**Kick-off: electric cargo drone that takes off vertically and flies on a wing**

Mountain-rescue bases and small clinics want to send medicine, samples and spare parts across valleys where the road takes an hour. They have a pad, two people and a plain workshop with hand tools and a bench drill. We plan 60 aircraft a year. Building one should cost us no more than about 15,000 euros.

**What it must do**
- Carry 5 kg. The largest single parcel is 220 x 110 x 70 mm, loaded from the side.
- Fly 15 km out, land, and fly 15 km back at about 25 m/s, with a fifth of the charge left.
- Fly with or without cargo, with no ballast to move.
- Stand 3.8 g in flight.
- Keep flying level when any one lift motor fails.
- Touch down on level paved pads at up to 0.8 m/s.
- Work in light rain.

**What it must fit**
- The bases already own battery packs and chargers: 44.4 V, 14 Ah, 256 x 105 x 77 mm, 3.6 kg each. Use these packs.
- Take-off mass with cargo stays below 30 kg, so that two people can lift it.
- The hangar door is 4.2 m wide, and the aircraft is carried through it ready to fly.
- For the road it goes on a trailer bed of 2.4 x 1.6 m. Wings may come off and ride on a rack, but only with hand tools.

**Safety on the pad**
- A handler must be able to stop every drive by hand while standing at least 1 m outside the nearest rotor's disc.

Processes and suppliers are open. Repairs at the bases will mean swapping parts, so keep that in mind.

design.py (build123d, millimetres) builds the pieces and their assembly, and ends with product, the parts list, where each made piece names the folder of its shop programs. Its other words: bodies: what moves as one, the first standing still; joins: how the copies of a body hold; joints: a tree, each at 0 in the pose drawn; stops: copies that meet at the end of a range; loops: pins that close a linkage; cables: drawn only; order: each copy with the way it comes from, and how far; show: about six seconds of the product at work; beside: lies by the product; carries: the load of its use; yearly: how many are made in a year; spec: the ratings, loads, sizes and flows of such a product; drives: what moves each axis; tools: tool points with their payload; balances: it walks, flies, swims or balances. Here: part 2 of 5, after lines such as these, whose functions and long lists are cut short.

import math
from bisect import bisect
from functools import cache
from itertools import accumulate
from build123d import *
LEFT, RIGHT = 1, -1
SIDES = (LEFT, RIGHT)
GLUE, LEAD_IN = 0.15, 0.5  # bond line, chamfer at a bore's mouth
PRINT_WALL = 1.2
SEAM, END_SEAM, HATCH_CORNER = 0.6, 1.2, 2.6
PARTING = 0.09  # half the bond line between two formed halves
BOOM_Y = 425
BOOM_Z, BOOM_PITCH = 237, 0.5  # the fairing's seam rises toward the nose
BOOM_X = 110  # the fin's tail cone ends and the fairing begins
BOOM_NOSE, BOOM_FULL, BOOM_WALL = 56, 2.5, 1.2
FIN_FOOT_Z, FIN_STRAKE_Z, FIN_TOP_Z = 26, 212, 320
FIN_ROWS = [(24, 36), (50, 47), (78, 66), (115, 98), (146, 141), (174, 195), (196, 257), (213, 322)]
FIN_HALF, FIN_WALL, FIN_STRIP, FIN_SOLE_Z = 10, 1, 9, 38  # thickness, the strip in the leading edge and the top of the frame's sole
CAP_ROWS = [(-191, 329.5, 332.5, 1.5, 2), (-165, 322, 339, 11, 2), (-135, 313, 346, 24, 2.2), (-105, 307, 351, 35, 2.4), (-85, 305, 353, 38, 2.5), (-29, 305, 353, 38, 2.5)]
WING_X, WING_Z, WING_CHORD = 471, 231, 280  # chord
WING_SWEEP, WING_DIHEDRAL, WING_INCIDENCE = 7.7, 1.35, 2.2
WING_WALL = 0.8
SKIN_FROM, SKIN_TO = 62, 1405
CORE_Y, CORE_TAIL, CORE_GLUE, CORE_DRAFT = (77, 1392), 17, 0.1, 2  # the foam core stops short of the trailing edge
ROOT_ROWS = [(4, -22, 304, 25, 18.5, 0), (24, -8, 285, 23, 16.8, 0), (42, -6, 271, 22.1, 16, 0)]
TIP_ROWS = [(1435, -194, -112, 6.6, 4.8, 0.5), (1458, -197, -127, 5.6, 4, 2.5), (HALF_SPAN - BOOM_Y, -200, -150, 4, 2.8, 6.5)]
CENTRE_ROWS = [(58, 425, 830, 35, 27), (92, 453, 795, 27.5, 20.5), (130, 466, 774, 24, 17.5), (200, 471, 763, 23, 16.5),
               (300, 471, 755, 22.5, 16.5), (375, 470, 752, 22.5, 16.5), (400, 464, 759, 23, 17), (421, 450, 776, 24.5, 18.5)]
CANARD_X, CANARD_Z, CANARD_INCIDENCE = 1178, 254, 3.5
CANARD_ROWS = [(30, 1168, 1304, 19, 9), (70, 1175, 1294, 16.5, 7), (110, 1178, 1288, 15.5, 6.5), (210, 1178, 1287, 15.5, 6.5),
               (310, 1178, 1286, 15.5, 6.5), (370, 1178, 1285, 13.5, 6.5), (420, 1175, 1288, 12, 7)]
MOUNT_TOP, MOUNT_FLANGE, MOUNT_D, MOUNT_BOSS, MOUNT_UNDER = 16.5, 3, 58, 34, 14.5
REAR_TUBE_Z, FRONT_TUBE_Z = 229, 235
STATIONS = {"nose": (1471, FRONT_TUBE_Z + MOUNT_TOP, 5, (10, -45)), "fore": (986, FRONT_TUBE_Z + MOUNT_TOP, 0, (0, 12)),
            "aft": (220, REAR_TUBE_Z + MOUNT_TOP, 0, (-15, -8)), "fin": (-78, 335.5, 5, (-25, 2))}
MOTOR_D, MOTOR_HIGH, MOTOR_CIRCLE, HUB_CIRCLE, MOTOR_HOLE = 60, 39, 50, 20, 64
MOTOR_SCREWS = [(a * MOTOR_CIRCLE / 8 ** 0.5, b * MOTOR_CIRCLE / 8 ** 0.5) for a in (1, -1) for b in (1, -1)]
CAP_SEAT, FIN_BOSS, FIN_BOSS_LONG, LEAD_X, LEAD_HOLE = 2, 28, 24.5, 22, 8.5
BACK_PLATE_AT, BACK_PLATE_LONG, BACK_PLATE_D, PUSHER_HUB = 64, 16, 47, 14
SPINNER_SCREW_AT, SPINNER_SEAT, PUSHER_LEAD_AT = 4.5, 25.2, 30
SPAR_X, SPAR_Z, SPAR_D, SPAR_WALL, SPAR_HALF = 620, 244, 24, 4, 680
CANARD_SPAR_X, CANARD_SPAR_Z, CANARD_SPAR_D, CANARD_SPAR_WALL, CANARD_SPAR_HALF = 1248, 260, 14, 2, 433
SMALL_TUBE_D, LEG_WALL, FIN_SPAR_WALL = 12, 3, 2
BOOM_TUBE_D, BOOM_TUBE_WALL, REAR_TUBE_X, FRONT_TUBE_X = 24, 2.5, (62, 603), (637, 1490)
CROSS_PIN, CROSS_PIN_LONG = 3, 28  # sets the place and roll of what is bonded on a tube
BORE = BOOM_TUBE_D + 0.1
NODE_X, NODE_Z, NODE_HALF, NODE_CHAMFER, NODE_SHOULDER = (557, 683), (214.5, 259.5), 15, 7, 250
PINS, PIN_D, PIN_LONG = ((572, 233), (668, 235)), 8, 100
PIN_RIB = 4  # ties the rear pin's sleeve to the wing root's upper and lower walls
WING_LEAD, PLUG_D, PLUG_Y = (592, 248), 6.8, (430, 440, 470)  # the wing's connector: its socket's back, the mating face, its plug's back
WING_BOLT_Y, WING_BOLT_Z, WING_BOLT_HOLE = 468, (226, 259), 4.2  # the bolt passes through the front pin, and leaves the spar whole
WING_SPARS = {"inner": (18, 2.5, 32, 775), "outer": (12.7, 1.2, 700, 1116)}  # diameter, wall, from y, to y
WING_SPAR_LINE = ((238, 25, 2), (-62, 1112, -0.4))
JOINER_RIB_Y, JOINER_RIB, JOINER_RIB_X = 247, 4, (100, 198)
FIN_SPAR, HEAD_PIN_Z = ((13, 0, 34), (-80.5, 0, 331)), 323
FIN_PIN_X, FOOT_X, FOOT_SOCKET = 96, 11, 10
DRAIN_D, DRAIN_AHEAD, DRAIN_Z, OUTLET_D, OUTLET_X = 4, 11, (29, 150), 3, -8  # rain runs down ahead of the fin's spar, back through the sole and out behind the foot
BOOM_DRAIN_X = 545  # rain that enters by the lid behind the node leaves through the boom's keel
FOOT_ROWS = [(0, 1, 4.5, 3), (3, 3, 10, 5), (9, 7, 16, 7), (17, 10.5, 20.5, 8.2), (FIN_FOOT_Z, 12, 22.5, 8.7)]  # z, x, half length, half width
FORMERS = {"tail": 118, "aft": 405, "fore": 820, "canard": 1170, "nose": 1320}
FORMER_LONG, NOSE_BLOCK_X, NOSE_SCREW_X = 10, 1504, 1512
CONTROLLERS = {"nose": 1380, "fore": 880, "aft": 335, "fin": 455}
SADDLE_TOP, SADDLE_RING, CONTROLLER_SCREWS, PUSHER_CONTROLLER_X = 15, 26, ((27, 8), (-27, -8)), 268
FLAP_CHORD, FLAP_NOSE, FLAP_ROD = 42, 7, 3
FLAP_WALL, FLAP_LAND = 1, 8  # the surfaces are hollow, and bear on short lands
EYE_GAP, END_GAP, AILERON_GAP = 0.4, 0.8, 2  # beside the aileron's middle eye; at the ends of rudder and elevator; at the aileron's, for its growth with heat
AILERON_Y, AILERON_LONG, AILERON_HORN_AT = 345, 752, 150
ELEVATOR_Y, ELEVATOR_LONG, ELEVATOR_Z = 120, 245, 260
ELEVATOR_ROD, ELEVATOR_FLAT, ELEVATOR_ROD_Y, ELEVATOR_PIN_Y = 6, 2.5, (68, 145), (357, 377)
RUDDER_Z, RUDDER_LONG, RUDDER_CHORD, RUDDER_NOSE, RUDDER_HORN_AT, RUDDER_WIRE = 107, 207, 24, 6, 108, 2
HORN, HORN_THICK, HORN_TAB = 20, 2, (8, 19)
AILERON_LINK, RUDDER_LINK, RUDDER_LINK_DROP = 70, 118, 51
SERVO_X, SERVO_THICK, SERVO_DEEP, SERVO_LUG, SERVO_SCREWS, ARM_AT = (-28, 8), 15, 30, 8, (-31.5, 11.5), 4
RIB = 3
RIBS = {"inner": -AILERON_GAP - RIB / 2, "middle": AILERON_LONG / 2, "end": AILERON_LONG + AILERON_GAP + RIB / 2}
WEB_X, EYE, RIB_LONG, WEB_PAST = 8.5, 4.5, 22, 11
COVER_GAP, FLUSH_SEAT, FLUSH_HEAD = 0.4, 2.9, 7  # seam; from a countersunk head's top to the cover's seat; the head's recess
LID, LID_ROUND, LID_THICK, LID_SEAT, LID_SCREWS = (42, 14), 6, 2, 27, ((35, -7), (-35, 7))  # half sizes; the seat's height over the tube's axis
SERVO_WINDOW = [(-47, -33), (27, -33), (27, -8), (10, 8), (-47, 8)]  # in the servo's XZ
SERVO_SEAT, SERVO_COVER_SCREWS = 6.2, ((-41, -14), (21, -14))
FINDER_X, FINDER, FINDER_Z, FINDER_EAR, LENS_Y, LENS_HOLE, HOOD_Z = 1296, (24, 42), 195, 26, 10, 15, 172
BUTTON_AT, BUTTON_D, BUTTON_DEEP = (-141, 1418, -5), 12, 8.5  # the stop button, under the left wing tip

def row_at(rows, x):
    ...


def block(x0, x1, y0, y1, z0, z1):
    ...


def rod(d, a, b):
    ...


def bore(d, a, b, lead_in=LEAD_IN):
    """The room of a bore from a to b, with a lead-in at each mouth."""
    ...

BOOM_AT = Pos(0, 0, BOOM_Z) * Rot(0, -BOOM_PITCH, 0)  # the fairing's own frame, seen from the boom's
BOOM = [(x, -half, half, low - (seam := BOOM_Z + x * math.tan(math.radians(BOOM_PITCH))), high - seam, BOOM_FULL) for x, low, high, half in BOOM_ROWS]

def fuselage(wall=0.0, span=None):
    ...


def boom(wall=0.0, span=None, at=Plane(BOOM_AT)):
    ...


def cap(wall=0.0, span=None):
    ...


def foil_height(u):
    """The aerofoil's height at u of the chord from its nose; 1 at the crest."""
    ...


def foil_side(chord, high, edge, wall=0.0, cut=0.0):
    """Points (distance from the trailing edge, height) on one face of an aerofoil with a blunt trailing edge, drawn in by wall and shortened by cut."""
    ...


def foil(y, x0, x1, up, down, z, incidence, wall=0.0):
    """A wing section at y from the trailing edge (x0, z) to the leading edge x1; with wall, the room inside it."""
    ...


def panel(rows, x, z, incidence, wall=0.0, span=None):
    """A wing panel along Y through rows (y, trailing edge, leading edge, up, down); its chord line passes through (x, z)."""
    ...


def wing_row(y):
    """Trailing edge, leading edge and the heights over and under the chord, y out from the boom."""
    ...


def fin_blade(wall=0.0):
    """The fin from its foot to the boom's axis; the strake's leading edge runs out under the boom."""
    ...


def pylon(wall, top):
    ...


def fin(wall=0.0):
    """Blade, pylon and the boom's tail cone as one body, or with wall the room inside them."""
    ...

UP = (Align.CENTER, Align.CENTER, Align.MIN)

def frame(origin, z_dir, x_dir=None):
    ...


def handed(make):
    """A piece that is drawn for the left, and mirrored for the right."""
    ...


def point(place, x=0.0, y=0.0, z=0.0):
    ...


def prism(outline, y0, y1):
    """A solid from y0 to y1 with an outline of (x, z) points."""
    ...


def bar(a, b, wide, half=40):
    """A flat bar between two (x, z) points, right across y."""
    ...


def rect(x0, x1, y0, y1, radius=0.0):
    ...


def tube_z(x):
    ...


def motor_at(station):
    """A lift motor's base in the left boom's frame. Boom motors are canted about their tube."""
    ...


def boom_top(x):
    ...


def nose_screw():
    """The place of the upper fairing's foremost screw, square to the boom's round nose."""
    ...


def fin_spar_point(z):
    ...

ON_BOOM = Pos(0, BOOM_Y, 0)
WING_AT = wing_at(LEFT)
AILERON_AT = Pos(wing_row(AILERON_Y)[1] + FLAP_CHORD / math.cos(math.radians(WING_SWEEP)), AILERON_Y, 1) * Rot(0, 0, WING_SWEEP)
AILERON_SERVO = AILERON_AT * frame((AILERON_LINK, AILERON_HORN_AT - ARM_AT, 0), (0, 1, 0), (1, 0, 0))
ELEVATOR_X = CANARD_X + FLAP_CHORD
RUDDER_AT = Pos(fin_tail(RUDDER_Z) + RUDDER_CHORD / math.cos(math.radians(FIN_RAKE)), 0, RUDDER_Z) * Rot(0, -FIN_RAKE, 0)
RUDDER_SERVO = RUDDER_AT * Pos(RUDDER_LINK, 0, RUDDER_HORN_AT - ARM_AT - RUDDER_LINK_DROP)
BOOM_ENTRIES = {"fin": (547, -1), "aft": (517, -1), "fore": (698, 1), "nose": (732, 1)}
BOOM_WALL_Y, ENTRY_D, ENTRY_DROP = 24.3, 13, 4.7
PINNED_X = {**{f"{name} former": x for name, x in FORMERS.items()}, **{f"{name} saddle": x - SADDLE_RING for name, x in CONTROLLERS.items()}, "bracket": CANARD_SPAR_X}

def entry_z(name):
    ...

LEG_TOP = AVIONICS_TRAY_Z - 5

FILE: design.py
def make_finder_hood():
    """Shades the range finder's lenses."""
    with BuildPart() as hood:
        with BuildSketch(Plane((FINDER_X, 0, HOOD_Z))):
            SlotOverall(FINDER[1], FINDER[0], rotation=90)
        extrude(amount=FINDER_Z - HOOD_Z)
        fillet(hood.edges().group_by(Axis.Z)[0], 2)
        add(fuselage(-0.25, (FINDER_X - 30, FINDER_X + 30)), mode=Mode.SUBTRACT)
        with Locations((FINDER_X, 0, HOOD_Z)), GridLocations(1, 2 * LENS_Y, 1, 2):
            Cylinder(LENS_HOLE / 2 - 0.3, FINDER_Z - HOOD_Z - 3, align=UP)
            Cylinder(LENS_HOLE / 2 - 1.5, FINDER_Z - HOOD_Z, align=UP, mode=Mode.SUBTRACT)
    return hood.part


def foot_body():
    rows = [row_at(FOOT_ROWS, FIN_FOOT_Z * (k / 8) ** 1.4) for k in range(9)]
    return Solid.make_loft([Wire([Edge.make_ellipse(long, wide, Plane((x, 0, z)))]) for z, x, long, wide in rows])


def make_foot():
    with BuildPart() as foot:
        add(foot_body())
        add(rod(SMALL_TUBE_D + 0.1, (FOOT_X, 0, FIN_FOOT_Z - FOOT_SOCKET), (FOOT_X, 0, FIN_FOOT_Z + 1)), mode=Mode.SUBTRACT)
    return foot.part


# ---------------------------------------------------------------- Tubes and rods: all lie along Z from 0

def tube(d, wall, long, holes=()):
    """holes: (a point on the hole's axis, its direction, its diameter), right through."""
    with BuildPart() as piece:
        with BuildSketch():
            Circle(d / 2)
            if wall:
                Circle(d / 2 - wall, mode=Mode.SUBTRACT)
        extrude(amount=long)
        for at, along, size in holes:
            add(rod(size, Vector(at) - Vector(along) * d, Vector(at) + Vector(along) * d), mode=Mode.SUBTRACT)
    return piece.part


def spar_point(y):
    a, b = map(Vector, WING_SPAR_LINE)
    return a + (b - a) * (y - a.Y) / (b.Y - a.Y)


def spar_long(name):
    return round((spar_point(WING_SPARS[name][3]) - spar_point(WING_SPARS[name][2])).length)


def cross_pin_holes(x0, x1):
    return [((0, 0, x - x0), (0, 1, 0), CROSS_PIN + 0.1) for x in PINNED_X.values() if x0 < x < x1]


def front_tube_holes(side):
    """The boom tubes' X points up, and their Y to the aircraft's right: all holes lie level, where bending is least."""
    x0, cant = FRONT_TUBE_X[0], math.radians(STATIONS["nose"][2])
    return [((PINS[1][1] - FRONT_TUBE_Z, 0, PINS[1][0] - x0), (0, 1, 0), PIN_D + 0.1), ((0, 0, STATIONS["fore"][0] - x0), (0, 1, 0), 4.1),
            ((0, 0, STATIONS["nose"][0] - x0), (side * math.sin(cant), math.cos(cant), 0), 4.1), *cross_pin_holes(*FRONT_TUBE_X)]


TUBES = {  # diameter, wall, length, holes
    "main spar": (SPAR_D, SPAR_WALL, 2 * SPAR_HALF, []),
    "canard spar": (CANARD_SPAR_D, CANARD_SPAR_WALL, 2 * CANARD_SPAR_HALF, []),
    "rear tube": (BOOM_TUBE_D, BOOM_TUBE_WALL, REAR_TUBE_X[1] - REAR_TUBE_X[0],
                  [((PINS[0][1] - REAR_TUBE_Z, 0, PINS[0][0] - REAR_TUBE_X[0]), (0, 1, 0), PIN_D + 0.1),
                   *(((0, 0, x - REAR_TUBE_X[0]), (0, 1, 0), 4.1) for x in (STATIONS["aft"][0], FIN_PIN_X)), *cross_pin_holes(*REAR_TUBE_X)]),
    "left front tube": (BOOM_TUBE_D, BOOM_TUBE_WALL, FRONT_TUBE_X[1] - FRONT_TUBE_X[0], front_tube_holes(LEFT)),
    "right front tube": (BOOM_TUBE_D, BOOM_TUBE_WALL, FRONT_TUBE_X[1] - FRONT_TUBE_X[0], front_tube_holes(RIGHT)),
    "inner wing spar": (*WING_SPARS["inner"][:2], spar_long("inner"), []),
    "outer wing spar": (*WING_SPARS["outer"][:2], spar_long("outer"), []),
    "fin spar": (SMALL_TUBE_D, FIN_SPAR_WALL, round(math.dist(*FIN_SPAR)), [((0, 0, (fin_spar_point(HEAD_PIN_Z) - FIN_SPAR[0]).length), (1, 0, 0), CROSS_PIN + 0.1)]),
    "leg tube": (SMALL_TUBE_D, LEG_WALL, LEG_TOP - FIN_FOOT_Z + FOOT_SOCKET, []),
    "aileron rod": (FLAP_ROD, 0, AILERON_LONG + 2 * (AILERON_GAP + RIB + 2), []),
    "rudder wire": (RUDDER_WIRE, 0, RUDDER_LONG + 14, []),
}
LOCK_HOLE_AT = WING_BOLT_Y - BOOM_Y + PIN_LONG / 2


def make_tube(name):
    return tube(*TUBES[name])


def make_lock_pin():
    """The front incidence pin, with a hole for the wing's bolt."""
    with BuildPart() as pin:
        Cylinder(PIN_D / 2, PIN_LONG, align=UP)
        chamfer(pin.edges().filter_by(GeomType.CIRCLE), 0.8)
        add(rod(WING_BOLT_HOLE, (-PIN_D, 0, LOCK_HOLE_AT), (PIN_D, 0, LOCK_HOLE_AT)), mode=Mode.SUBTRACT)
    return pin.part


def flatted(play=0.0):
    """The section of the elevator's rod, with its flat toward +X."""
    return Face(Wire.make_circle(ELEVATOR_ROD / 2 + play)) & rect(-ELEVATOR_ROD, ELEVATOR_FLAT + play, -ELEVATOR_ROD, ELEVATOR_ROD)


def make_elevator_rod():
    """Its flat keys the elevator and takes the coupler's set screw."""
    with BuildPart() as shaft:
        extrude(flatted(), ELEVATOR_ROD_Y[1] - ELEVATOR_ROD_Y[0], dir=(0, 0, 1))
    return shaft.part


# ---------------------------------------------------------------- Centre wing and foreplane

def boom_near(x0, x1, seen_from=Pos()):
    """The left boom's skin between x0 and x1, grown by a seam, as seen from another frame."""
    return boom(-SEAM, (x0, x1), Plane(seen_from.inverse() * ON_BOOM * BOOM_AT))


def along_y(d, x, z, y0, y1):
    return rod(d, (x, y0, z), (x, y1, z))


@handed
def make_centre_wing():
    """Ribs and sleeves inside"""
    y0, y1 = CENTRE_ROWS[0][0], CENTRE_ROWS[-1][0]
    ducts = panel(CENTRE_ROWS, WING_X, WING_Z, WING_INCIDENCE, PRINT_WALL + 2, (y0 - 2, y1 + 2)).cut(*(block(*x, 0, 500, 200, 290) for x in ((400, 496), (604, 638), (740, 850))))
    inside = [block(400, 850, y, y + 2, 200, 290).cut(*ducts) for y in (108, 200, 290, 382)]
    inside += [along_y(SPAR_D + 5, SPAR_X, SPAR_Z, y - 8, y + 10) for y in (108, 382)]
    inside += [along_y(PIN_D + 6, x, z, 372, 392) for x, z in PINS] + [block(x - 4, x + 4, 380, 386, 200, 290) for x, _ in PINS]
    room = panel(CENTRE_ROWS, WING_X, WING_Z, WING_INCIDENCE, PRINT_WALL, (y0 - 2, y1 + 2)).cut(*inside)
    with BuildPart() as wing:
        add(panel(CENTRE_ROWS, WING_X, WING_Z, WING_INCIDENCE))
        add(room, mode=Mode.SUBTRACT)
        add(fuselage(-GLUE - 0.05, (400, 860)), mode=Mode.SUBTRACT)
        add(boom_near(420, 800), mode=Mode.SUBTRACT)
        add([along_y(SPAR_D + 0.2, SPAR_X, SPAR_Z, 0, 500), *(along_y(PIN_D + 0.3, x, z, 360, 500) for x, z in PINS)], mode=Mode.SUBTRACT)
    return wing.part


@handed
def make_foreplane():
    """Ribs, rear web and hinge blocks inside"""
    y0, y1 = CANARD_ROWS[0][0], CANARD_ROWS[-1][0]
    bay = ELEVATOR_Y - END_GAP, ELEVATOR_Y + ELEVATOR_LONG + END_GAP
    edge = ELEVATOR_X + FLAP_NOSE + 1
    inside = [block(1100, edge + 1.5, bay[0] - 7, ELEVATOR_PIN_Y[1], 230, 300)]
    inside += [block(CANARD_SPAR_X - 13, CANARD_SPAR_X + 18, y, y + 2, 230, 300) for y in (92, 190, 290, 388)]
    inside += [along_y(CANARD_SPAR_D + 4, CANARD_SPAR_X, CANARD_SPAR_Z, y - 6, y + 8) for y in (92, 290)]
    room = panel(CANARD_ROWS, CANARD_X, CANARD_Z, CANARD_INCIDENCE, PRINT_WALL, (y0 - 2, y1 + 2)).cut(*inside)
    with BuildPart() as wing:
        add(panel(CANARD_ROWS, CANARD_X, CANARD_Z, CANARD_INCIDENCE))
        add(room, mode=Mode.SUBTRACT)
        add(fuselage(-GLUE - 0.05, (1140, 1340)), mode=Mode.SUBTRACT)
        add(boom_near(1140, 1320), mode=Mode.SUBTRACT)
        add(block(1100, edge, *bay, 230, 300), mode=Mode.SUBTRACT)
        add([along_y(CANARD_SPAR_D + 0.2, CANARD_SPAR_X, CANARD_SPAR_Z, 0, 500), along_y(ELEVATOR_ROD + 0.25, ELEVATOR_X, ELEVATOR_Z, 100, ELEVATOR_Y),
             along_y(FLAP_ROD + 0.1, ELEVATOR_X, ELEVATOR_Z, *ELEVATOR_PIN_Y)], mode=Mode.SUBTRACT)
    return wing.part


def flap_outline(chord, nose, edge=0.8):
    """A control surface's section in XY: a round nose about the hinge, and a wedge toward -X."""
    lean = math.asin(nose / math.hypot(chord, edge)) - math.atan2(edge, chord)
    x, y = -nose * math.sin(lean), nose * math.cos(lean)
    return Face(Wire([Edge.make_three_point_arc((x, y), (nose, 0), (x, -y)), *Wire.make_polygon([(x, -y), (-chord, -edge), (-chord, edge), (x, y)], close=False).edges()]))


def flap_room(chord, nose, play=0.0):
    """The section inside a surface's wall, as far back as it is 2 mm high."""
    return flap_outline(chord * (1 - (FLAP_WALL + 0.2) / (nose - 0.8)), nose - FLAP_WALL - play, 1 - play)


def flap(chord, nose, long, pin, lands, horn_at=None):
    """A hollow length of aileron, elevator or rudder along Z, open at both ends. lands: where its bearings begin."""
    with BuildPart() as piece:
        with BuildSketch():
            add(flap_outline(chord, nose))
            add(flap_room(chord, nose), mode=Mode.SUBTRACT)
        extrude(amount=long)
        for z in lands:
            add(rod(2 * nose - FLAP_WALL, (0, 0, z), (0, 0, z + FLAP_LAND)))
            with Locations((0, 0, z + FLAP_LAND)):
                CounterSinkHole(pin / 2 + 0.15, nose - FLAP_WALL - 1, FLAP_LAND, 90)
        if horn_at:
            add(Solid.extrude(flap_outline(chord, nose) & rect(-HORN_TAB[1] - 2, 2 - HORN_TAB[0], -10, 10), (0, 0, 8)).moved(Pos(0, 0, horn_at - 4)))
            add(block(-HORN_TAB[1] - 0.1, -HORN_TAB[0] + 0.1, -10, 10, horn_at - HORN_SLOT / 2, horn_at + HORN_SLOT / 2), mode=Mode.SUBTRACT)
    return piece.part


def make_elevator():
    """Its inner end is bonded on the flatted rod; its outer end turns on a short pin."""
    deep = ELEVATOR_ROD_Y[1] - ELEVATOR_Y + 0.2
    with BuildPart() as elevator:
        add(flap(FLAP_CHORD, FLAP_NOSE, ELEVATOR_LONG, FLAP_ROD, [ELEVATOR_LONG - FLAP_LAND]))
        Cylinder(FLAP_NOSE - FLAP_WALL / 2, deep + 2, align=UP)
        extrude(flatted(0.1), deep, dir=(0, 0, 1), mode=Mode.SUBTRACT)
        Cylinder(2, deep + 2, align=UP, mode=Mode.SUBTRACT)  # lets spare glue out, away from the bearing
        add(Solid.make_cone(ELEVATOR_ROD / 2 + 0.1 + LEAD_IN, 2, 1.1 + LEAD_IN), mode=Mode.SUBTRACT)
    return elevator.part


HINGE_NOTCH, HORN_SLOT = RIB + 2 * EYE_GAP, HORN_THICK + 0.2
AILERON_JOINT = (AILERON_LONG - HINGE_NOTCH) / 2  # it is longer than the printer, and is bonded from two lengths
TONGUE_X, TONGUE_LONG = (-30, -9), 5


def make_inner_aileron():
    with BuildPart() as aileron:
        add(flap(FLAP_CHORD, FLAP_NOSE, AILERON_JOINT, FLAP_ROD, [0, AILERON_JOINT - FLAP_LAND], AILERON_HORN_AT))
        for section, amount in ((flap_outline(FLAP_CHORD, FLAP_NOSE), -3), (flap_room(FLAP_CHORD, FLAP_NOSE, 0.12), TONGUE_LONG)):
            with BuildSketch(Plane.XY.offset(AILERON_JOINT)):
                add(section)
                add(rect(*TONGUE_X, -10, 10), mode=Mode.INTERSECT)
            extrude(amount=amount)
    return aileron.part


def make_outer_aileron():
    long = AILERON_LONG - AILERON_JOINT - 0.1
    with BuildPart() as aileron:
        add(flap(FLAP_CHORD, FLAP_NOSE, long, FLAP_ROD, [HINGE_NOTCH - 0.1, long - FLAP_LAND]))
        add(block(-7, 10, -10, 10, 0, HINGE_NOTCH - 0.1), mode=Mode.SUBTRACT)  # for the middle hinge eye
    return aileron.part


def make_rudder():
    with BuildPart() as rudder:
        add(flap(RUDDER_CHORD, RUDDER_NOSE, RUDDER_LONG, RUDDER_WIRE, [0, RUDDER_HORN_AT - FLAP_LAND / 2, RUDDER_LONG - FLAP_LAND], RUDDER_HORN_AT))
    return rudder.part


def make_horn():
    """Lies flat about Z = 0, with the hinge at its origin and the link's screw on +Y."""
    with BuildPart() as horn:
        with BuildSketch(Plane.XY.offset(-HORN_THICK / 2)) as outline:
            Polygon((-HORN_TAB[1], -6.5), (-HORN_TAB[0], -6.5), (-HORN_TAB[0], 8), (6, HORN - 1), (0, HORN + 6), (-HORN_TAB[1], 8), align=None)
            fillet(outline.vertices().filter_by(lambda v: v.Y > 15), 3)
            with Locations((0, HORN)):
                Circle(1, mode=Mode.SUBTRACT)  # M2
        extrude(amount=HORN_THICK)
    return horn.part


def countersink(at):
    """The room for a flush M3 screw whose head's top is at the origin of a place."""
    return [rod(3.4, point(at, z=-6), point(at)), rod(FLUSH_HEAD, point(at, z=FLUSH_HEAD / 2 - 3.36), point(at, z=9)),
            Solid.make_cone(1.5, FLUSH_HEAD / 2, FLUSH_HEAD / 2 - 1.5, Plane(at * Pos(0, 0, -1.86)))]


def servo_window(grow=0.0):
    """The opening for a servo's cover, in the servo's frame."""
    corner_points = Face(Wire.make_polygon(SERVO_WINDOW))
    outline = corner_points.fillet_2d(4, corner_points.vertices()).outer_wire()
    return Plane.XZ * Face(outline.offset_2d(grow) if grow else outline)


def servo_bay(at, grow, y0, y1):
    return Solid.extrude(servo_window(grow).moved(Pos(0, y0, 0)), (0, y1 - y0, 0)).moved(at)


def servo_cover_screws(at, out):
    return [at * frame((x, out * (SERVO_SEAT + FLUSH_SEAT), z), (0, out, 0)) for x, z in SERVO_COVER_SCREWS]


def servo_cover(skin, at, out):
    """A piece of a skin that carries its servo on two posts, and comes out with it."""
    back, screws = out * (SERVO_THICK / 2 + 0.1), servo_cover_screws(at, out)
    with BuildPart() as cover:
        add(skin)
        add(servo_bay(at, -COVER_GAP, back, out * 25), mode=Mode.INTERSECT)
        add([rod(10, point(s, z=-FLUSH_SEAT), point(s, z=-1.2)) for s in screws])
        add([block(x - 3.2, x + 3.2, back + out * 0.3, -out * 3.5, -SERVO_LUG - 7, -SERVO_LUG).moved(at) for x in SERVO_SCREWS])
        add([rod(1.7, point(at, x, 0, -SERVO_LUG - 8), point(at, x)) for x in SERVO_SCREWS], mode=Mode.SUBTRACT)
        add(block(-11, 11, 0, out * 25, 1.5, 12).moved(at), mode=Mode.SUBTRACT)  # for the arm
        for s in screws:
            for room in countersink(s):
                add(room, mode=Mode.SUBTRACT)
    return cover.part


# ---------------------------------------------------------------- Outer wing

def skin_face(y, up, wall):
    """Points (x, y, z) of one face of the outer wing, from its nose to its trailing edge, a parting off the chord plane."""
    _, x0, x1, over, under = wing_row(y)
    points = foil_side(x1 - x0, over if up > 0 else under, WING_WALL, wall)
    points[0] = Vector(points[0].X, PARTING)
    if wall:
        points[-1] = Vector(wall, PARTING + 0.03)
    return [Vector(x0 + p.X, y, up * p.Y) for p in points]


def skin_curve(y, up, wall):
    points = skin_face(y, up, wall)
    return Edge.make_spline(points, [Vector(0, 0, points[1].Z - points[0].Z), points[-1] - points[-2]], parameters=list(range(15)), scale=False)


def skin_section(y, up):
    outer, inner = skin_curve(y, up, 0), skin_curve(y, up, WING_WALL)
    heel = Vector((outer @ 1).X, y, up * PARTING)
    return Wire([outer, Edge.make_line(outer @ 1, heel), Edge.make_line(heel, inner @ 1), inner, Edge.make_line(inner @ 0, outer @ 0)])


AILERON_BAY = (-FLAP_CHORD - 10, FLAP_NOSE + 1, -AILERON_GAP - 0.2, AILERON_LONG + AILERON_GAP + 0.2)


@handed
def make_wing_skin(up):
    with BuildPart() as skin:
        add(Solid.make_loft([skin_section(y, up) for y in (SKIN_FROM, SKIN_TO)], ruled=True))
        with BuildSketch(Plane(AILERON_AT)):
            add(rect(*AILERON_BAY, 2))
        extrude(amount=30, both=True, mode=Mode.SUBTRACT)
        if up < 0:
            add(servo_bay(AILERON_SERVO, 0, 0, 30), mode=Mode.SUBTRACT)
    return skin.part


def room_height(p, up):
    """How far over or under the chord plane a rib may reach at the point p of the wing."""
    _, x0, x1, over, under = wing_row(p.Y)
    high = lambda x: (over if up > 0 else under) * foil_height((x1 - x) / (x1 - x0)) + WING_WALL * (x1 - x) / (x1 - x0)
    return up * (high(p.X) - (WING_WALL + GLUE) * math.hypot(1, high(p.X + 0.5) - high(p.X - 0.5)))


def rib_outline(at, rear, front):
    """A rib's outline in XY. at: its frame in the wing's, X forward and Z up."""
    stops = [rear + (front - rear) * math.sin(k * math.pi / 24) for k in range(13)]
    top, bottom = ([(x, room_height(point(at, x), up) - at.position.Z) for x in stops] for up in (1, -1))
    return Face(Wire([Edge.make_spline(top), Edge.make_line(top[-1], bottom[-1]), Edge.make_spline(bottom), Edge.make_line(bottom[0], top[0])]))


def crossing(at, a, b, d, thick):
    """Centre (x, z), length and width of the hole that a tube from a to b needs in a rib."""
    a, b = (point(at.inverse(), *p) for p in (a, b))
    p, lean = a + (b - a) * a.Y / (a.Y - b.Y), math.atan(abs((b.X - a.X) / (b.Y - a.Y)))
    return (p.X, p.Z), (d + 0.2) / math.cos(lean) + thick * math.tan(lean), d + 0.25


def rib_at(name):
    return AILERON_AT * Pos(0, RIBS[name], 0)


def make_rib(name):
    """A hinge eye that stands through the rear web."""
    with BuildPart() as rib:
        with BuildSketch(Plane.XY.offset(-RIB / 2)):
            add(rib_outline(rib_at(name), WEB_X + RIB + 0.1, RIB_LONG))
            add(rect(0, WEB_X + RIB + 1, -EYE, EYE))
            Circle(EYE)
            Circle(FLAP_ROD / 2 + 0.05, mode=Mode.SUBTRACT)
        extrude(amount=RIB)
    return rib.part


JOINER_RIB_AT = Pos(0, JOINER_RIB_Y, 0)


def in_wing(x, y, z):
    return point(WING_AT.inverse(), x, y, z)


def make_joiner_rib():
    """Takes the main spar's end and hands its load to the swept spar. Lies flat about Z = 0."""
    with BuildPart() as rib:
        with BuildSketch(Plane.XY.offset(-JOINER_RIB / 2)):
            add(rib_outline(JOINER_RIB_AT, *JOINER_RIB_X))
            centre, long, wide = crossing(JOINER_RIB_AT, *WING_SPAR_LINE, WING_SPARS["inner"][0], JOINER_RIB)
            with Locations(centre):
                SlotOverall(long, wide, mode=Mode.SUBTRACT)
            with Locations(crossing(JOINER_RIB_AT, in_wing(SPAR_X, 0, SPAR_Z), in_wing(SPAR_X, SPAR_HALF, SPAR_Z), SPAR_D, JOINER_RIB)[0]):
                Circle(SPAR_D / 2 + 0.2, mode=Mode.SUBTRACT)
            add(rect(JOINER_RIB_X[0] + 8, JOINER_RIB_X[0] + 28, -6, 10, 6), mode=Mode.SUBTRACT)
        extrude(amount=JOINER_RIB)
    return rib.part


def make_rear_web():
    """Closes the aileron's bay. Lies flat, with X along the hinge."""
    stops = [(AILERON_LONG + 2 * WEB_PAST) * k / 4 - WEB_PAST for k in range(5)]
    top, bottom = ([(s, room_height(point(AILERON_AT, WEB_X, s), up) - AILERON_AT.position.Z) for s in stops] for up in (1, -1))
    with BuildPart() as web:
        with BuildSketch(Plane.XY.offset(-RIB / 2)):
            Polygon(*bottom, *top[::-1], align=None)
            for s in RIBS.values():
                add(rect(s - RIB / 2 - 0.1, s + RIB / 2 + 0.1, -EYE - 0.1, EYE + 0.1), mode=Mode.SUBTRACT)
        extrude(amount=RIB)
    return web.part


# The way of the wing's leads through the core, to the servo's bay and on to the tip
LEADS_IN = [Vector(121, CORE_Y[0] - 2, 10), Vector(88, JOINER_RIB_Y, 2), point(AILERON_AT, 84, 112)]
LEADS_OUT = [point(AILERON_AT, 96, 150), point(AILERON_AT, 31, AILERON_LONG), Vector(-148.5, CORE_Y[1] + 2, 1)]
CORE_FLARE = math.tan(math.radians(CORE_DRAFT))


def core_body():
    """The room inside both skins, less the bond line, where foam fills it."""
    sections = []
    for y in (SKIN_FROM, SKIN_TO):
        top, bottom = (skin_curve(y, up, WING_WALL + CORE_GLUE) for up in (1, -1))
        sections.append(Wire([top, Edge.make_line(top @ 1, bottom @ 1), bottom, Edge.make_line(bottom @ 0, top @ 0)]))
    tails = [(wing_row(y)[1] + CORE_TAIL, y, -30) for y in CORE_Y]
    bay = [point(AILERON_AT, x, s) for x, s in ((-30, -WEB_PAST - 1), (WEB_X + RIB + GLUE, -WEB_PAST - 1), (WEB_X + RIB + GLUE, AILERON_LONG + WEB_PAST + 1), (-30, AILERON_LONG + WEB_PAST + 1))]
    plan = Face(Wire.make_polygon([*tails, (300, CORE_Y[1], -30), (300, CORE_Y[0], -30)])).cut(Face(Wire.make_polygon([(p.X, p.Y, -30) for p in bay])))
    return Solid.make_loft(sections, ruled=True) & Solid.extrude(plan.face(), (0, 0, 60))


def tube_groove(d, a, b):
    """The room for a tube from a to b, open below."""
    r, flare = d / 2 + GLUE, 30 * CORE_FLARE
    outline = Wire([Edge.make_three_point_arc((-r, 0), (0, r), (r, 0)), *Wire.make_polygon([(r, 0), (r + flare, -30), (-r - flare, -30), (-r, 0)], close=False).edges()])
    return Solid.extrude(Plane(a, x_dir=Vector(0, 0, 1).cross(b - a), z_dir=b - a) * Face(outline), b - a)


def lead_groove(corners, half, top):
    flare = 30 * CORE_FLARE
    return Solid.make_loft([Wire.make_polygon([(p.X + x, p.Y, p.Z + top + z) for x, z in ((-half, 0), (half, 0), (half + flare, -30), (-half - flare, -30))]) for p in corners], ruled=True)


def pocket(at, x0, x1, y0, y1, top):
    """A room that is open below, with draft."""
    rims = [rect(x0 - grow, x1 + grow, y0 - grow, y1 + grow).outer_wire().moved(at * Pos(0, 0, z)) for grow, z in ((0, top), ((top + 20) * CORE_FLARE, -20))]
    return Solid.make_loft(rims, ruled=True)


@handed
def make_wing_core():
    """Rigid foam to which both skins are bonded all over, round the leading edge too: they can't buckle, and their seam is backed. Its grooves open downward."""
    (inner, _, _, inner_end), (outer, _, _, outer_end) = WING_SPARS.values()
    bay_x, bay_z = zip(*SERVO_WINDOW)
    along = AILERON_HORN_AT - ARM_AT
    with BuildPart() as core:
        add(core_body())
        for room in (tube_groove(inner, spar_point(CORE_Y[0] - 8), spar_point(inner_end + 1)), tube_groove(outer, spar_point(inner_end - 8), spar_point(outer_end + 1)),
                     tube_groove(SPAR_D + 0.6, in_wing(SPAR_X, BOOM_Y + 60, SPAR_Z), in_wing(SPAR_X, SPAR_HALF + 3, SPAR_Z)), lead_groove(LEADS_IN, 4.5, 2.8), lead_groove(LEADS_OUT, 3, 1.6),
                     pocket(AILERON_AT, 0, AILERON_LINK + max(bay_x) + 7, along + min(bay_z) - 7, along + max(bay_z) + 7, 2.5),
                     pocket(AILERON_AT, AILERON_LINK + SERVO_SCREWS[0] - 4, AILERON_LINK + SERVO_SCREWS[1] + 4, along - SERVO_DEEP - 2, along + 13, SERVO_THICK / 2 + 0.5),
                     block(JOINER_RIB_X[0] - 0.5, JOINER_RIB_X[1] + 0.5, -JOINER_RIB / 2 - GLUE, JOINER_RIB / 2 + GLUE, -30, 30).moved(JOINER_RIB_AT),
                     *(block(0, RIB_LONG + 0.5, -RIB / 2 - GLUE, RIB / 2 + GLUE, -30, 30).moved(rib_at(name)) for name in RIBS)):
            add(room, mode=Mode.SUBTRACT)
    return core.part


def wing_end(rows, y0, y1, wall=0.0):
    """A piece of the outer wing between y0 and y1 through rows that end in their rise."""
    laid = [row_at(rows, y0 + (y1 - y0) * k / 6) for k in range(7)]
    return Solid.make_loft([foil(*r, 0, wall) for r in laid])


def wing_plug(y0, y1, wall):
    return Solid.make_loft([foil(*wing_row(y), 0, 0, wall) for y in (y0, y1)], ruled=True)


SERVO_SPAN = (AILERON_SERVO.position.Y - 60, AILERON_SERVO.position.Y + 40)


@handed
def make_aileron_cover():
    return servo_cover(wing_plug(*SERVO_SPAN, 0), AILERON_SERVO, 1)


@handed
def make_cover_frame():
    """Stiffens the lower skin round the servo's cover, and takes its screws."""
    lugs = [block(x - way * 4.5, x + way * 14, 1.2, 25, z - 5, z + 5).moved(AILERON_SERVO) for (x, z), way in zip(SERVO_COVER_SCREWS, (-1, 1))]
    room = wing_plug(SERVO_SPAN[0] - 2, SERVO_SPAN[1] + 2, WING_WALL + 3.2).fuse(servo_bay(AILERON_SERVO, 0.2, 0, 30)).cut(*lugs)
    with BuildPart() as ring:
        add(wing_plug(*SERVO_SPAN, WING_WALL + GLUE))
        add(servo_bay(AILERON_SERVO, 6.5, 1, 25), mode=Mode.INTERSECT)
        add(room, mode=Mode.SUBTRACT)
        add(servo_bay(AILERON_SERVO, 0.3, SERVO_SEAT, 30), mode=Mode.SUBTRACT)
        add([rod(4, point(s), point(s, z=-10)) for s in servo_cover_screws(AILERON_SERVO, 1)], mode=Mode.SUBTRACT)
    return ring.part


@handed
def make_wing_root():
    """The blend into the boom, with a spigot for the skins; sleeves inside"""
    rows = [*ROOT_ROWS, (*wing_row(SKIN_FROM), 0), (*wing_row(SKIN_FROM + 20), 0)]
    end, spar_d = SKIN_FROM - 0.3, WING_SPARS["inner"][0]
    spanwise = lambda d, x, z, y0, y1: rod(d, in_wing(x, y0, z), in_wing(x, y1, z))
    upward = lambda d, z0, z1: rod(d, in_wing(PINS[1][0], WING_BOLT_Y, z0), in_wing(PINS[1][0], WING_BOLT_Y, z1))
    sleeves = [block(SPAR_X - WING_X - 16, SPAR_X - WING_X + 16, 33, 90, -40, 40), rod(spar_d + 4, spar_point(34), spar_point(90))]
    sleeves += [spanwise(PIN_D + 6, x, z, BOOM_Y + 34, BOOM_Y + 60) for x, z in PINS]
    sleeves += [block(-PIN_RIB / 2, PIN_RIB / 2, 35, SKIN_FROM - 3, -40, 40).moved(Pos(PINS[0][0] - WING_X, 0, 0))]
    sleeves += [spanwise(d, WING_LEAD[0] + x, WING_LEAD[1], BOOM_Y + 35, PLUG_Y[2]) for d, x in ((11, 0), (8, 5), (8, 10))]
    room = wing_end(rows, 2, SKIN_FROM - 4, 1.6).cut(*sleeves)
    with BuildPart() as root:
        add(wing_end(rows, rows[0][0], end))
        add(wing_plug(end - 1, SKIN_FROM + 12, WING_WALL + GLUE))
        add(wing_plug(SKIN_FROM - 2, SKIN_FROM + 14, WING_WALL + 1.4).cut(*sleeves), mode=Mode.SUBTRACT)
        add(room, mode=Mode.SUBTRACT)
        add(boom_near(420, 800, WING_AT), mode=Mode.SUBTRACT)
        add(upward(15, 200, 280) & wing_end(rows, 28, 58, 0.5))
        add([spanwise(SPAR_D + 0.25, SPAR_X, SPAR_Z, 400, 520), *(spanwise(PIN_D + 0.3, x, z, 400, 480) for x, z in PINS), spanwise(PLUG_D + 0.3, *WING_LEAD, 450, 494),
             rod(spar_d + 0.2, spar_point(28), spar_point(90))], mode=Mode.SUBTRACT)
        add([upward(4.4, 200, 280), upward(9, WING_BOLT_Z[1], 280), upward(11, 200, WING_BOLT_Z[0])], mode=Mode.SUBTRACT)
    return root.part

LAMP_AT = frame((-150, 1452, 1), (0, 1, 0))


@handed
def plain_tip():
    rows = [(*wing_row(SKIN_TO - 25), 0), (*wing_row(SKIN_TO), 0), *TIP_ROWS]
    with BuildPart() as tip:
        add(wing_end(rows, SKIN_TO + 0.3, rows[-1][0]))
        add(wing_plug(SKIN_TO - 12, SKIN_TO + 1.3, WING_WALL + GLUE))
        add(rod(4.2, point(LAMP_AT, z=-70), point(LAMP_AT, z=30)), mode=Mode.SUBTRACT)  # for the lamp
    return tip.part


def make_wing_tip(side):
    """The left one holds the stop button, 1.2 m outside the nearest rotor"""
    x, y, z = BUTTON_AT
    with BuildPart() as tip:
        add(plain_tip(side))
        if side == LEFT:
            add([rod(BUTTON_D + 0.2, (x, y, -20), (x, y, z + BUTTON_DEEP + 0.1)), along_y(4.2, x - 6, point(LAMP_AT).Z, SKIN_TO - 14, y)], mode=Mode.SUBTRACT)
    return tip.part


# ---------------------------------------------------------------- Booms

def fairing_drillings(up):
    """Holes through the walls of the left boom's upper or lower fairing, in its own frame: start, end, diameter."""
    right_through = [(SPAR_X, SPAR_Z, SPAR_D + 1)] + ([(*WING_LEAD, 7)] if up > 0 else [(x, z, PIN_D + 1) for x, z in PINS])
    holes = [((x, s * 34, z), (x, s * 8, z), d) for x, z, d in right_through for s in SIDES]
    if up > 0:
        holes.append(((CANARD_SPAR_X, -34, CANARD_SPAR_Z), (CANARD_SPAR_X, -2, CANARD_SPAR_Z), CANARD_SPAR_D + 1))
        holes += [((x, 0, boom_top(x) + 4), (x, 0, boom_top(x) - 6), 3.4) for x in FORMERS.values()] + [(point(nose_screw(), z=4), point(nose_screw(), z=-6), 3.4)]
    else:
        holes += [((x - 12 * s, -BOOM_WALL_Y - 12, entry_z(name)), (x + 14 * s, -BOOM_WALL_Y + 14, entry_z(name)), ENTRY_D) for name, (x, s) in BOOM_ENTRIES.items()]
        holes += [(point(motor_at(name), x, y, -40), point(motor_at(name), x, y, -14), 8) for name in ("nose", "fore", "aft") for x, y in MOTOR_SCREWS]
        holes.append(((BOOM_DRAIN_X, 0, NODE_Z[0] - 7), (BOOM_DRAIN_X, 0, NODE_Z[0] + 3), DRAIN_D))
    return [(point(BOOM_AT.inverse(), *a), point(BOOM_AT.inverse(), *b), d) for a, b, d in holes]


MOTOR_OPENINGS = [point(BOOM_AT.inverse() * motor_at(name), z=14) for name in ("nose", "fore", "aft")]
FAIRING_X = BOOM_X + SEAM + 0.2


def fairing_body(wall):
    return boom(wall, None, Plane.XY)


def lid_window(name, gap=0.0):
    """The opening over a controller, in the fairing's frame."""
    x = point(BOOM_AT.inverse(), CONTROLLERS[name], 0, boom_top(CONTROLLERS[name])).X
    return rect(x - LID[0] + gap, x + LID[0] - gap, gap - LID[1], LID[1] - gap, LID_ROUND - gap)


def lid_screws(x):
    return [Pos(x + a, b, tube_z(x) + LID_SEAT + FLUSH_SEAT) for a, b in LID_SCREWS]


def make_lid(name):
    """Over a controller."""
    x = CONTROLLERS[name]
    room = boom(LID_THICK, (x - 54, x + 54)).cut(*(rod(FLUSH_HEAD + 2.4, point(s, z=-FLUSH_SEAT), point(s, z=12)) for s in lid_screws(x)))
    with BuildPart() as lid:
        add(boom(0, (x - 50, x + 50)))
        add(Solid.extrude(lid_window(name, COVER_GAP), (0, 0, 40)).moved(BOOM_AT), mode=Mode.INTERSECT)
        add(room, mode=Mode.SUBTRACT)
        with BuildSketch(Plane((x, 0, BOOM_Z))):
            with GridLocations(1, 4.5, 1, 4):
                SlotOverall(44, 2)
        extrude(amount=50, mode=Mode.SUBTRACT)
        for s in lid_screws(x):
            for recess in countersink(s):
                add(recess, mode=Mode.SUBTRACT)
    return lid.part


@handed
def make_fairing(up):
    with BuildPart() as shell:
        add(fairing_body(0))
        add(block(FAIRING_X, 1600, -60, 60, up * PARTING, up * 60), mode=Mode.INTERSECT)
        add(fairing_body(BOOM_WALL), mode=Mode.SUBTRACT)
        if up > 0:
            add([rod(MOTOR_HOLE, (p.X, p.Y, 2), (p.X, p.Y, 50)) for p in MOTOR_OPENINGS], mode=Mode.SUBTRACT)
            add([Solid.extrude(lid_window(name), (0, 0, 50)) for name in CONTROLLERS], mode=Mode.SUBTRACT)
        add([rod(d, a, b) for a, b, d in fairing_drillings(up)], mode=Mode.SUBTRACT)
    return shell.part


NODE_OUTLINE = [(NODE_X[0], NODE_Z[0]), (NODE_X[1], NODE_Z[0]), (NODE_X[1], NODE_SHOULDER), (SPAR_X + 30, NODE_SHOULDER), (SPAR_X + 14, NODE_Z[1]),
                (WING_LEAD[0] - 6, NODE_Z[1]), (WING_LEAD[0] - 18, NODE_SHOULDER - 5), (NODE_X[0], NODE_SHOULDER - 5)]
NODE_SOCKETS = [(NODE_X[0], REAR_TUBE_X[1], REAR_TUBE_Z), (NODE_X[1], FRONT_TUBE_X[0], FRONT_TUBE_Z)]  # mouth, floor, height


def node_outline():
    with BuildSketch() as outline:
        Polygon(*NODE_OUTLINE, align=None)
        fillet(outline.vertices().filter_by(lambda v: NODE_X[0] < v.X < NODE_X[1]), 8)
    return outline.face()


def make_node():
    """Joins a boom's two tubes, and is bonded on the main spar."""
    with BuildPart() as node:
        extrude(Plane.XZ * node_outline(), NODE_HALF, both=True)
        chamfer(node.edges().filter_by(Axis.X).group_by(Axis.Z)[0], NODE_CHAMFER)
        for mouth, floor, z in NODE_SOCKETS:
            add(rod(BORE, (mouth, 0, z), (floor, 0, z)), mode=Mode.SUBTRACT)
        with Locations(Plane.XZ):
            for x, z, d in ((SPAR_X, SPAR_Z, BORE), (*WING_LEAD, 7), *((x, z, PIN_D + 0.1) for x, z in PINS)):
                with Locations((x, z)):
                    Cylinder(d / 2, 4 * NODE_HALF, mode=Mode.SUBTRACT)
        chamfer([e for e in node.edges().filter_by(GeomType.CIRCLE) if abs(e.radius - BORE / 2) < 0.01 and e.is_closed
                 and (abs(e.arc_center.Y) > NODE_HALF - 1 or not NODE_X[0] + 1 < e.arc_center.X < NODE_X[1] - 1)], LEAD_IN)
    return node.part


MOUNT_CHAMFER = 5


def make_motor_mount():
    """About the boom tube's axis, which is X. Its face takes four M4 on a 50 mm circle."""
    boss, under = MOUNT_BOSS / 2, MOUNT_TOP - MOUNT_FLANGE
    with BuildPart() as mount:
        with BuildSketch(Plane.XZ):
            Polygon((0, -MOUNT_UNDER), (boss - MOUNT_CHAMFER, -MOUNT_UNDER), (boss, MOUNT_CHAMFER - MOUNT_UNDER), (boss, under),
                    (MOUNT_D / 2, under), (MOUNT_D / 2, MOUNT_TOP), (0, MOUNT_TOP), align=None)
        revolve(axis=Axis.Z)
        add(bore(BORE, (-boss, 0, 0), (boss + 2, 0, 0)), mode=Mode.SUBTRACT)
        Cylinder(2.05, MOUNT_D, rotation=(90, 0, 0), mode=Mode.SUBTRACT)
        with Locations(*((x, y, MOUNT_TOP) for x, y in MOTOR_SCREWS)):
            Hole(2.25, MOUNT_FLANGE)
    return mount.part


def cross_hole(x, z):
    return along_y(CROSS_PIN + 0.1, x, z, -30, 30)


def make_former(name):
    """Carries the fairings on a boom tube, with a notch for looms on each side."""
    x = FORMERS[name]
    z, ring = tube_z(x), BOOM_TUBE_D / 2 + 2.2
    with BuildPart() as former:
        add(boom(BOOM_WALL + 0.1, (x - FORMER_LONG, x + FORMER_LONG)))
        add(block(x - FORMER_LONG / 2, x + FORMER_LONG / 2, -50, 50, 200, 300), mode=Mode.INTERSECT)
        with BuildSketch(Plane.YZ.offset(x)):
            for s in SIDES:
                add(rect(*sorted((s * ring, s * 40)), z - 4, z + (11 if name == "tail" else 20), 3))
                if name == "tail":
                    add(rect(*sorted((s * 3.5, s * 14)), z + 15, z + 25.5, 4))
        extrude(amount=FORMER_LONG, both=True, mode=Mode.SUBTRACT)
        add([bore(BOOM_TUBE_D + 0.2, (x - FORMER_LONG / 2, 0, z), (x + FORMER_LONG / 2, 0, z)), cross_hole(x, z), rod(4, (x, 0, boom_top(x) - 8), (x, 0, 300))], mode=Mode.SUBTRACT)
    return former.part


def make_nose_block():
    """Plugs into the front tube, laps the fairings' seam round the boom's nose and takes the upper one's foremost screw."""
    span, end, screw = (NOSE_BLOCK_X - 90, BOOM[-1][0]), FRONT_TUBE_X[1], nose_screw()
    on_axis = lambda d, x0, x1: rod(d, (x0, 0, FRONT_TUBE_Z), (x1, 0, FRONT_TUBE_Z))
    plug = BOOM_TUBE_D - 2 * BOOM_TUBE_WALL - 0.2
    room = boom(BOOM_WALL + 1.6, (span[0] - 5, span[1])).cut(block(NOSE_BLOCK_X - 1, 1600, -1.2, 1.2, 200, 300), rod(9, point(screw, z=2), point(screw, z=-9)))
    with BuildPart() as nose:
        add(boom(BOOM_WALL + 0.1, span))
        add(block(NOSE_BLOCK_X, 1600, -50, 50, 200, 300), mode=Mode.INTERSECT)
        add(room, mode=Mode.SUBTRACT)
        add([on_axis(plug, end - 12, NOSE_BLOCK_X + 8), on_axis(plug + 3, end + 0.1, end + 3)])
        chamfer(nose.edges().sort_by(Axis.X)[0], LEAD_IN)
        add([on_axis(plug - 3.2, end - 12, NOSE_BLOCK_X + 6), rod(4, point(screw), point(screw, z=-8))], mode=Mode.SUBTRACT)
    return nose.part


def make_saddle():
    """Seats a motor controller and its lid on a boom tube, whose axis is X."""
    with BuildPart() as saddle:
        add(block(-39, 39, -11, 11, 7, SADDLE_TOP))
        add([rod(7, (x, y, SADDLE_TOP - 1), (x, y, LID_SEAT)) for x, y in LID_SCREWS])
        with GridLocations(2 * SADDLE_RING, 1, 2, 1):
            Cylinder(BOOM_TUBE_D / 2 + 2, 8, rotation=(0, 90, 0))
        add([bore(BOOM_TUBE_D + 0.2, (-SADDLE_RING - 4, 0, 0), (SADDLE_RING + 4, 0, 0)), cross_hole(-SADDLE_RING, 0)], mode=Mode.SUBTRACT)
        add([rod(BOOM_TUBE_D + 0.2 + 2 * LEAD_IN, (s * (SADDLE_RING + 4), 0, 0), (s * 45, 0, 0)) for s in SIDES], mode=Mode.SUBTRACT)
        add(block(-21, 21, -7, 7, 0, 20), mode=Mode.SUBTRACT)
        with Locations(*((x, y, SADDLE_TOP) for x, y in CONTROLLER_SCREWS)):
            Hole(0.85, 7)
        with Locations(*((x, y, LID_SEAT) for x, y in LID_SCREWS)):
            Hole(2, 7)
    return saddle.part


def make_canard_bracket():
    """The boom's second station: a ring on the tube, whose axis is X, and an eye for the foreplane's spar."""
    rise = CANARD_SPAR_Z - FRONT_TUBE_Z
    with BuildPart() as bracket:
        Cylinder(BOOM_TUBE_D / 2 + 2.2, 34, rotation=(0, 90, 0))
        with BuildSketch(Plane.XZ):
            Polygon((-16, 5), (16, 5), (CANARD_SPAR_D / 2 + 2.9, rise), (-CANARD_SPAR_D / 2 - 2.9, rise), align=None)
            with Locations((0, rise)):
                Circle(CANARD_SPAR_D / 2 + 2.8)
        extrude(amount=8, both=True)
        add([bore(BOOM_TUBE_D + 0.2, (-17, 0, 0), (17, 0, 0)), bore(CANARD_SPAR_D + 0.25, (0, -8, rise), (0, 8, rise), 0.8), cross_hole(0, 0)], mode=Mode.SUBTRACT)
    return bracket.part


# ---------------------------------------------------------------- Fins

def flat_points(place, outline):
    return [(p.X, p.Z) for p in (point(place, x, 0, z) for x, z in outline)]


RUDDER_EDGE = RUDDER_NOSE + 1
RUDDER_BAY = flat_points(RUDDER_AT, [(-40, -1), (RUDDER_EDGE, -1), (RUDDER_EDGE, RUDDER_LONG + 1), (-40, RUDDER_LONG + 1)])
MOUNT_BAY = [(-96, 340), (-96, 309), (-20, 309), (-20, 340)]
BOOM_BAY = [(BOOM_X, 280), (BOOM_X, FIN_STRAKE_Z), (440, FIN_STRAKE_Z), (440, 280)]


@cache
def plain_fin_skin():
    with BuildPart() as skin:
        add(fin())
        add(block(-200, 430, PARTING, 50, FIN_FOOT_Z + 0.2, FIN_TOP_Z), mode=Mode.INTERSECT)
        add(prism(BOOM_BAY, -5, 60), mode=Mode.SUBTRACT)
        add(fin(FIN_WALL), mode=Mode.SUBTRACT)
        add([prism(RUDDER_BAY, -5, 60), prism(MOUNT_BAY, -5, 60)], mode=Mode.SUBTRACT)
    return skin.part


def make_fin_skin(face, inner):
    """The left or right face of a fin; the inner faces have an opening for the servo's cover."""
    with BuildPart() as skin:
        add(plain_fin_skin())
        if inner:
            add(servo_bay(RUDDER_SERVO, 0, 0, 20), mode=Mode.SUBTRACT)
        if face == RIGHT:
            mirror(about=Plane.XZ, mode=Mode.REPLACE)
    return skin.part


@handed
def make_rudder_cover():
    return servo_cover(fin_blade(), RUDDER_SERVO, -1)


def fin_nose(deep):
    """Holds the band of a fin that lies within deep of its leading edge."""
    rows, low, high = [*FIN_ROWS, (BOOM_Z, 420)], FIN_SOLE_Z + 0.2, FIN_STRAKE_Z - 1
    edge = lambda z: row_at(rows, z)[1]
    back = [(edge(z) - deep * math.hypot(1, edge(z + 0.5) - edge(z - 0.5)), 0, z) for z in (low + (high - low) * k / 8 for k in range(9))]
    outline = Wire([Edge.make_spline(back), *Wire.make_polygon([back[-1], (400, 0, high), (400, 0, low), back[0]], close=False).edges()])
    return Solid.extrude(Face(outline).moved(Pos(0, -20, 0)), (0, 40, 0))


def make_fin_strip():
    """Fills the leading edge, and both skins lap on it."""
    with BuildPart() as strip:
        add(fin_blade(FIN_WALL + GLUE))
        add(fin_nose(FIN_STRIP), mode=Mode.INTERSECT)
    return strip.part


def make_fin_frame():
    """Spar sleeve, ribs, hinge blocks, bosses for the servo's cover and the socket for the boom's tube."""
    spar_x = lambda z: fin_spar_point(z).X
    in_rudder = lambda x0, x1, z0, z1: prism(flat_points(RUDDER_AT, [(x0, z0), (x1, z0), (x1, z1), (x0, z1)]), -40, 40)
    seat = flat_points(RUDDER_SERVO, [(x, SERVO_COVER_SCREWS[0][1]) for x in (-70, 40)])
    bosses = flat_points(RUDDER_SERVO, SERVO_COVER_SCREWS)
    drain = [(spar_x(z) + DRAIN_AHEAD, 0, z) for z in DRAIN_Z]
    members = [bar((spar_x(30), 30), (spar_x(303), 303), 16), block(OUTLET_X, 60, -40, 40, FIN_FOOT_Z + 0.2, FIN_SOLE_Z), block(-30, 68, -40, 40, 99, 101.5),
               in_rudder(RUDDER_EDGE, RUDDER_EDGE + 3.5, -7, RUDDER_LONG + 7), in_rudder(-8, 24, -7, -END_GAP), in_rudder(-8, 20, RUDDER_LONG + END_GAP, RUDDER_LONG + 7),
               bar(*seat, 6), *(along_y(10, x, z, -40, 40) for x, z in bosses), bar((spar_x(222), 222), (REAR_TUBE_X[0], 222), 7), bar((spar_x(128), 128), seat[0], 4), bar(seat[1], (FIN_PIN_X, 216), 5),
               block(REAR_TUBE_X[0] - 4, REAR_TUBE_X[0] + 3, -40, 40, 214, 270), block(FIN_PIN_X - 6, FIN_PIN_X + 8, -40, 40, 208, 270)]
    members += [in_rudder(RUDDER_EDGE, RUDDER_EDGE + 8 + z / 10, z, z + 3) for z in (10, 60, 110, 160)]
    with BuildPart() as lattice:
        add(members)
        add(fin(FIN_WALL + GLUE), mode=Mode.INTERSECT)
        add(rod(BOOM_TUBE_D + 3.6, (REAR_TUBE_X[0] + 16, 0, REAR_TUBE_Z), (BOOM_X - 2, 0, REAR_TUBE_Z)) & block(0, 200, -20, 20, REAR_TUBE_Z - 6, 260))
        add(block(REAR_TUBE_X[0], FIN_PIN_X, -5, 5, 209, 222))
        add(block(REAR_TUBE_X[0], FIN_PIN_X, -3, 3, REAR_TUBE_Z + 8, REAR_TUBE_Z + 15))
        add(rod(SMALL_TUBE_D, (FOOT_X, 0, FIN_FOOT_Z - FOOT_SOCKET), (FOOT_X, 0, FIN_FOOT_Z + 2)))
        add([rod(SMALL_TUBE_D + 0.2, *FIN_SPAR), rod(BOOM_TUBE_D + 0.2, (REAR_TUBE_X[0], 0, REAR_TUBE_Z), (130, 0, REAR_TUBE_Z)),
             rod(RUDDER_WIRE + 0.1, point(RUDDER_AT, z=-10), point(RUDDER_AT, z=RUDDER_LONG + 10))], mode=Mode.SUBTRACT)
        add(along_y(4.15, FIN_PIN_X, REAR_TUBE_Z, -40, 40), mode=Mode.SUBTRACT)
        add([block(50, 115, -13, 13, REAR_TUBE_Z + 15.5, REAR_TUBE_Z + 25), rod(7, (22, 0, 210), (32, 0, 232))], mode=Mode.SUBTRACT)  # cable ways
        add([rod(DRAIN_D, *drain), rod(OUTLET_D, drain[0], (OUTLET_X - 1, 0, DRAIN_Z[0]))], mode=Mode.SUBTRACT)
        add(block(SERVO_SCREWS[0] - 4, SERVO_SCREWS[1] + 4, -20, 20, -SERVO_DEEP - 1, 0).moved(RUDDER_SERVO), mode=Mode.SUBTRACT)
        add([servo_bay(RUDDER_SERVO, 0.3, s * SERVO_SEAT, s * 20) for s in SIDES], mode=Mode.SUBTRACT)
        add([along_y(4, x, z, -40, 40) for x, z in bosses], mode=Mode.SUBTRACT)
    return lattice.part


HEAD_PIN_AT = fin_spar_point(HEAD_PIN_Z) + Vector(0, point(motor_at("fin"), z=HEAD_PIN_Z - STATIONS["fin"][1]).Y, 0)


def fin_mount_drillings():
    """The spar's bore and the cross pin's hole, in the left fin motor's frame: start, end, diameter."""
    holes = [(fin_spar_point(STATIONS["fin"][1] + 3), fin_spar_point(305), SMALL_TUBE_D + 0.1), (HEAD_PIN_AT - (0, FIN_BOSS / 2 + 1, 0), HEAD_PIN_AT + (0, FIN_BOSS / 2 + 2, 0), CROSS_PIN + 0.1)]
    return [(point(motor_at("fin").inverse(), *a), point(motor_at("fin").inverse(), *b), d) for a, b, d in holes]


@handed
def make_fin_mount():
    """Is bonded and pinned on the fin's spar. The motor is screwed to its flange, metal to metal: four M4 on a 50 mm circle."""
    with BuildPart() as mount:
        with BuildSketch(Plane.XZ):
            Polygon((0, -FIN_BOSS_LONG), (FIN_BOSS / 2 - 1, -FIN_BOSS_LONG), (FIN_BOSS / 2, 1 - FIN_BOSS_LONG), (FIN_BOSS / 2, -MOUNT_FLANGE - 2), (FIN_BOSS / 2 + 2, -MOUNT_FLANGE),
                    (MOUNT_D / 2, -MOUNT_FLANGE), (MOUNT_D / 2, 0), (0, 0), align=None)
        revolve(axis=Axis.Z)
        add([rod(d, a, b) for a, b, d in fin_mount_drillings()], mode=Mode.SUBTRACT)
        with Locations(*MOTOR_SCREWS):
            Hole(2.25, MOUNT_FLANGE)
        with Locations((LEAD_X, 0)):
            Hole(LEAD_HOLE / 2, MOUNT_FLANGE + 2)
    return mount.part


@handed
def make_motor_cap():
    """A fairing that is bonded under the mount's flange, and carries no load. Seat and screw ways inside"""
    at, seat = motor_at("fin"), -MOUNT_FLANGE - 0.1
    upward = lambda d, x, y, z0, z1: rod(d, point(at, x, y, z0), point(at, x, y, z1))
    inside = [upward(90, 0, 0, seat - CAP_SEAT, seat), *(upward(10.4, x, y, -40, seat - 1) for x, y in MOTOR_SCREWS)]
    with BuildPart() as shell:
        add(cap())
        add(cap(PRINT_WALL, (CAP_ROWS[0][0] + 12, CAP_ROWS[-1][0])).cut(*inside), mode=Mode.SUBTRACT)
        add(upward(MOTOR_HOLE, 0, 0, seat, 40), mode=Mode.SUBTRACT)
        add(pylon(-0.6, FIN_TOP_Z + 0.5), mode=Mode.SUBTRACT)
        add([upward(7.8, x, y, -45, 0) for x, y in MOTOR_SCREWS], mode=Mode.SUBTRACT)
        add([upward(FIN_BOSS + 10, 0, 0, -12, 0), upward(LEAD_HOLE + 2, LEAD_X, 0, -12, 0)], mode=Mode.SUBTRACT)
    return shell.part


def make_hub_plate():
    with BuildPart() as plate:
        with BuildSketch():
            Circle(14.5)
            Circle(3, mode=Mode.SUBTRACT)
            with PolarLocations(HUB_CIRCLE / 2, 4, 45):
                Circle(1.6, mode=Mode.SUBTRACT)
        extrude(amount=2)
    return plate.part


# ---------------------------------------------------------------- Spinner: along Z from its base

BACK_PLATE_RIM, BACK_PLATE_HUB = 9, 26


def make_back_plate():
    with BuildPart() as plate:
        with BuildSketch(Plane.XZ):
            Polygon((4, 0), (BACK_PLATE_D / 2, 0), (BACK_PLATE_D / 2, BACK_PLATE_RIM), (BACK_PLATE_HUB / 2, BACK_PLATE_RIM),
                    (BACK_PLATE_HUB / 2, BACK_PLATE_LONG), (4, BACK_PLATE_LONG), align=None)
        revolve(axis=Axis.Z)
        for s in SIDES:
            add(along_y(3, 0, SPINNER_SCREW_AT, s * 30, s * (BACK_PLATE_D / 2 - 7)), mode=Mode.SUBTRACT)  # M3
            add(along_y(2.5, 0, SPINNER_SCREW_AT, s * 30, s * (BACK_PLATE_D / 2 - 10)), mode=Mode.SUBTRACT)
    return plate.part
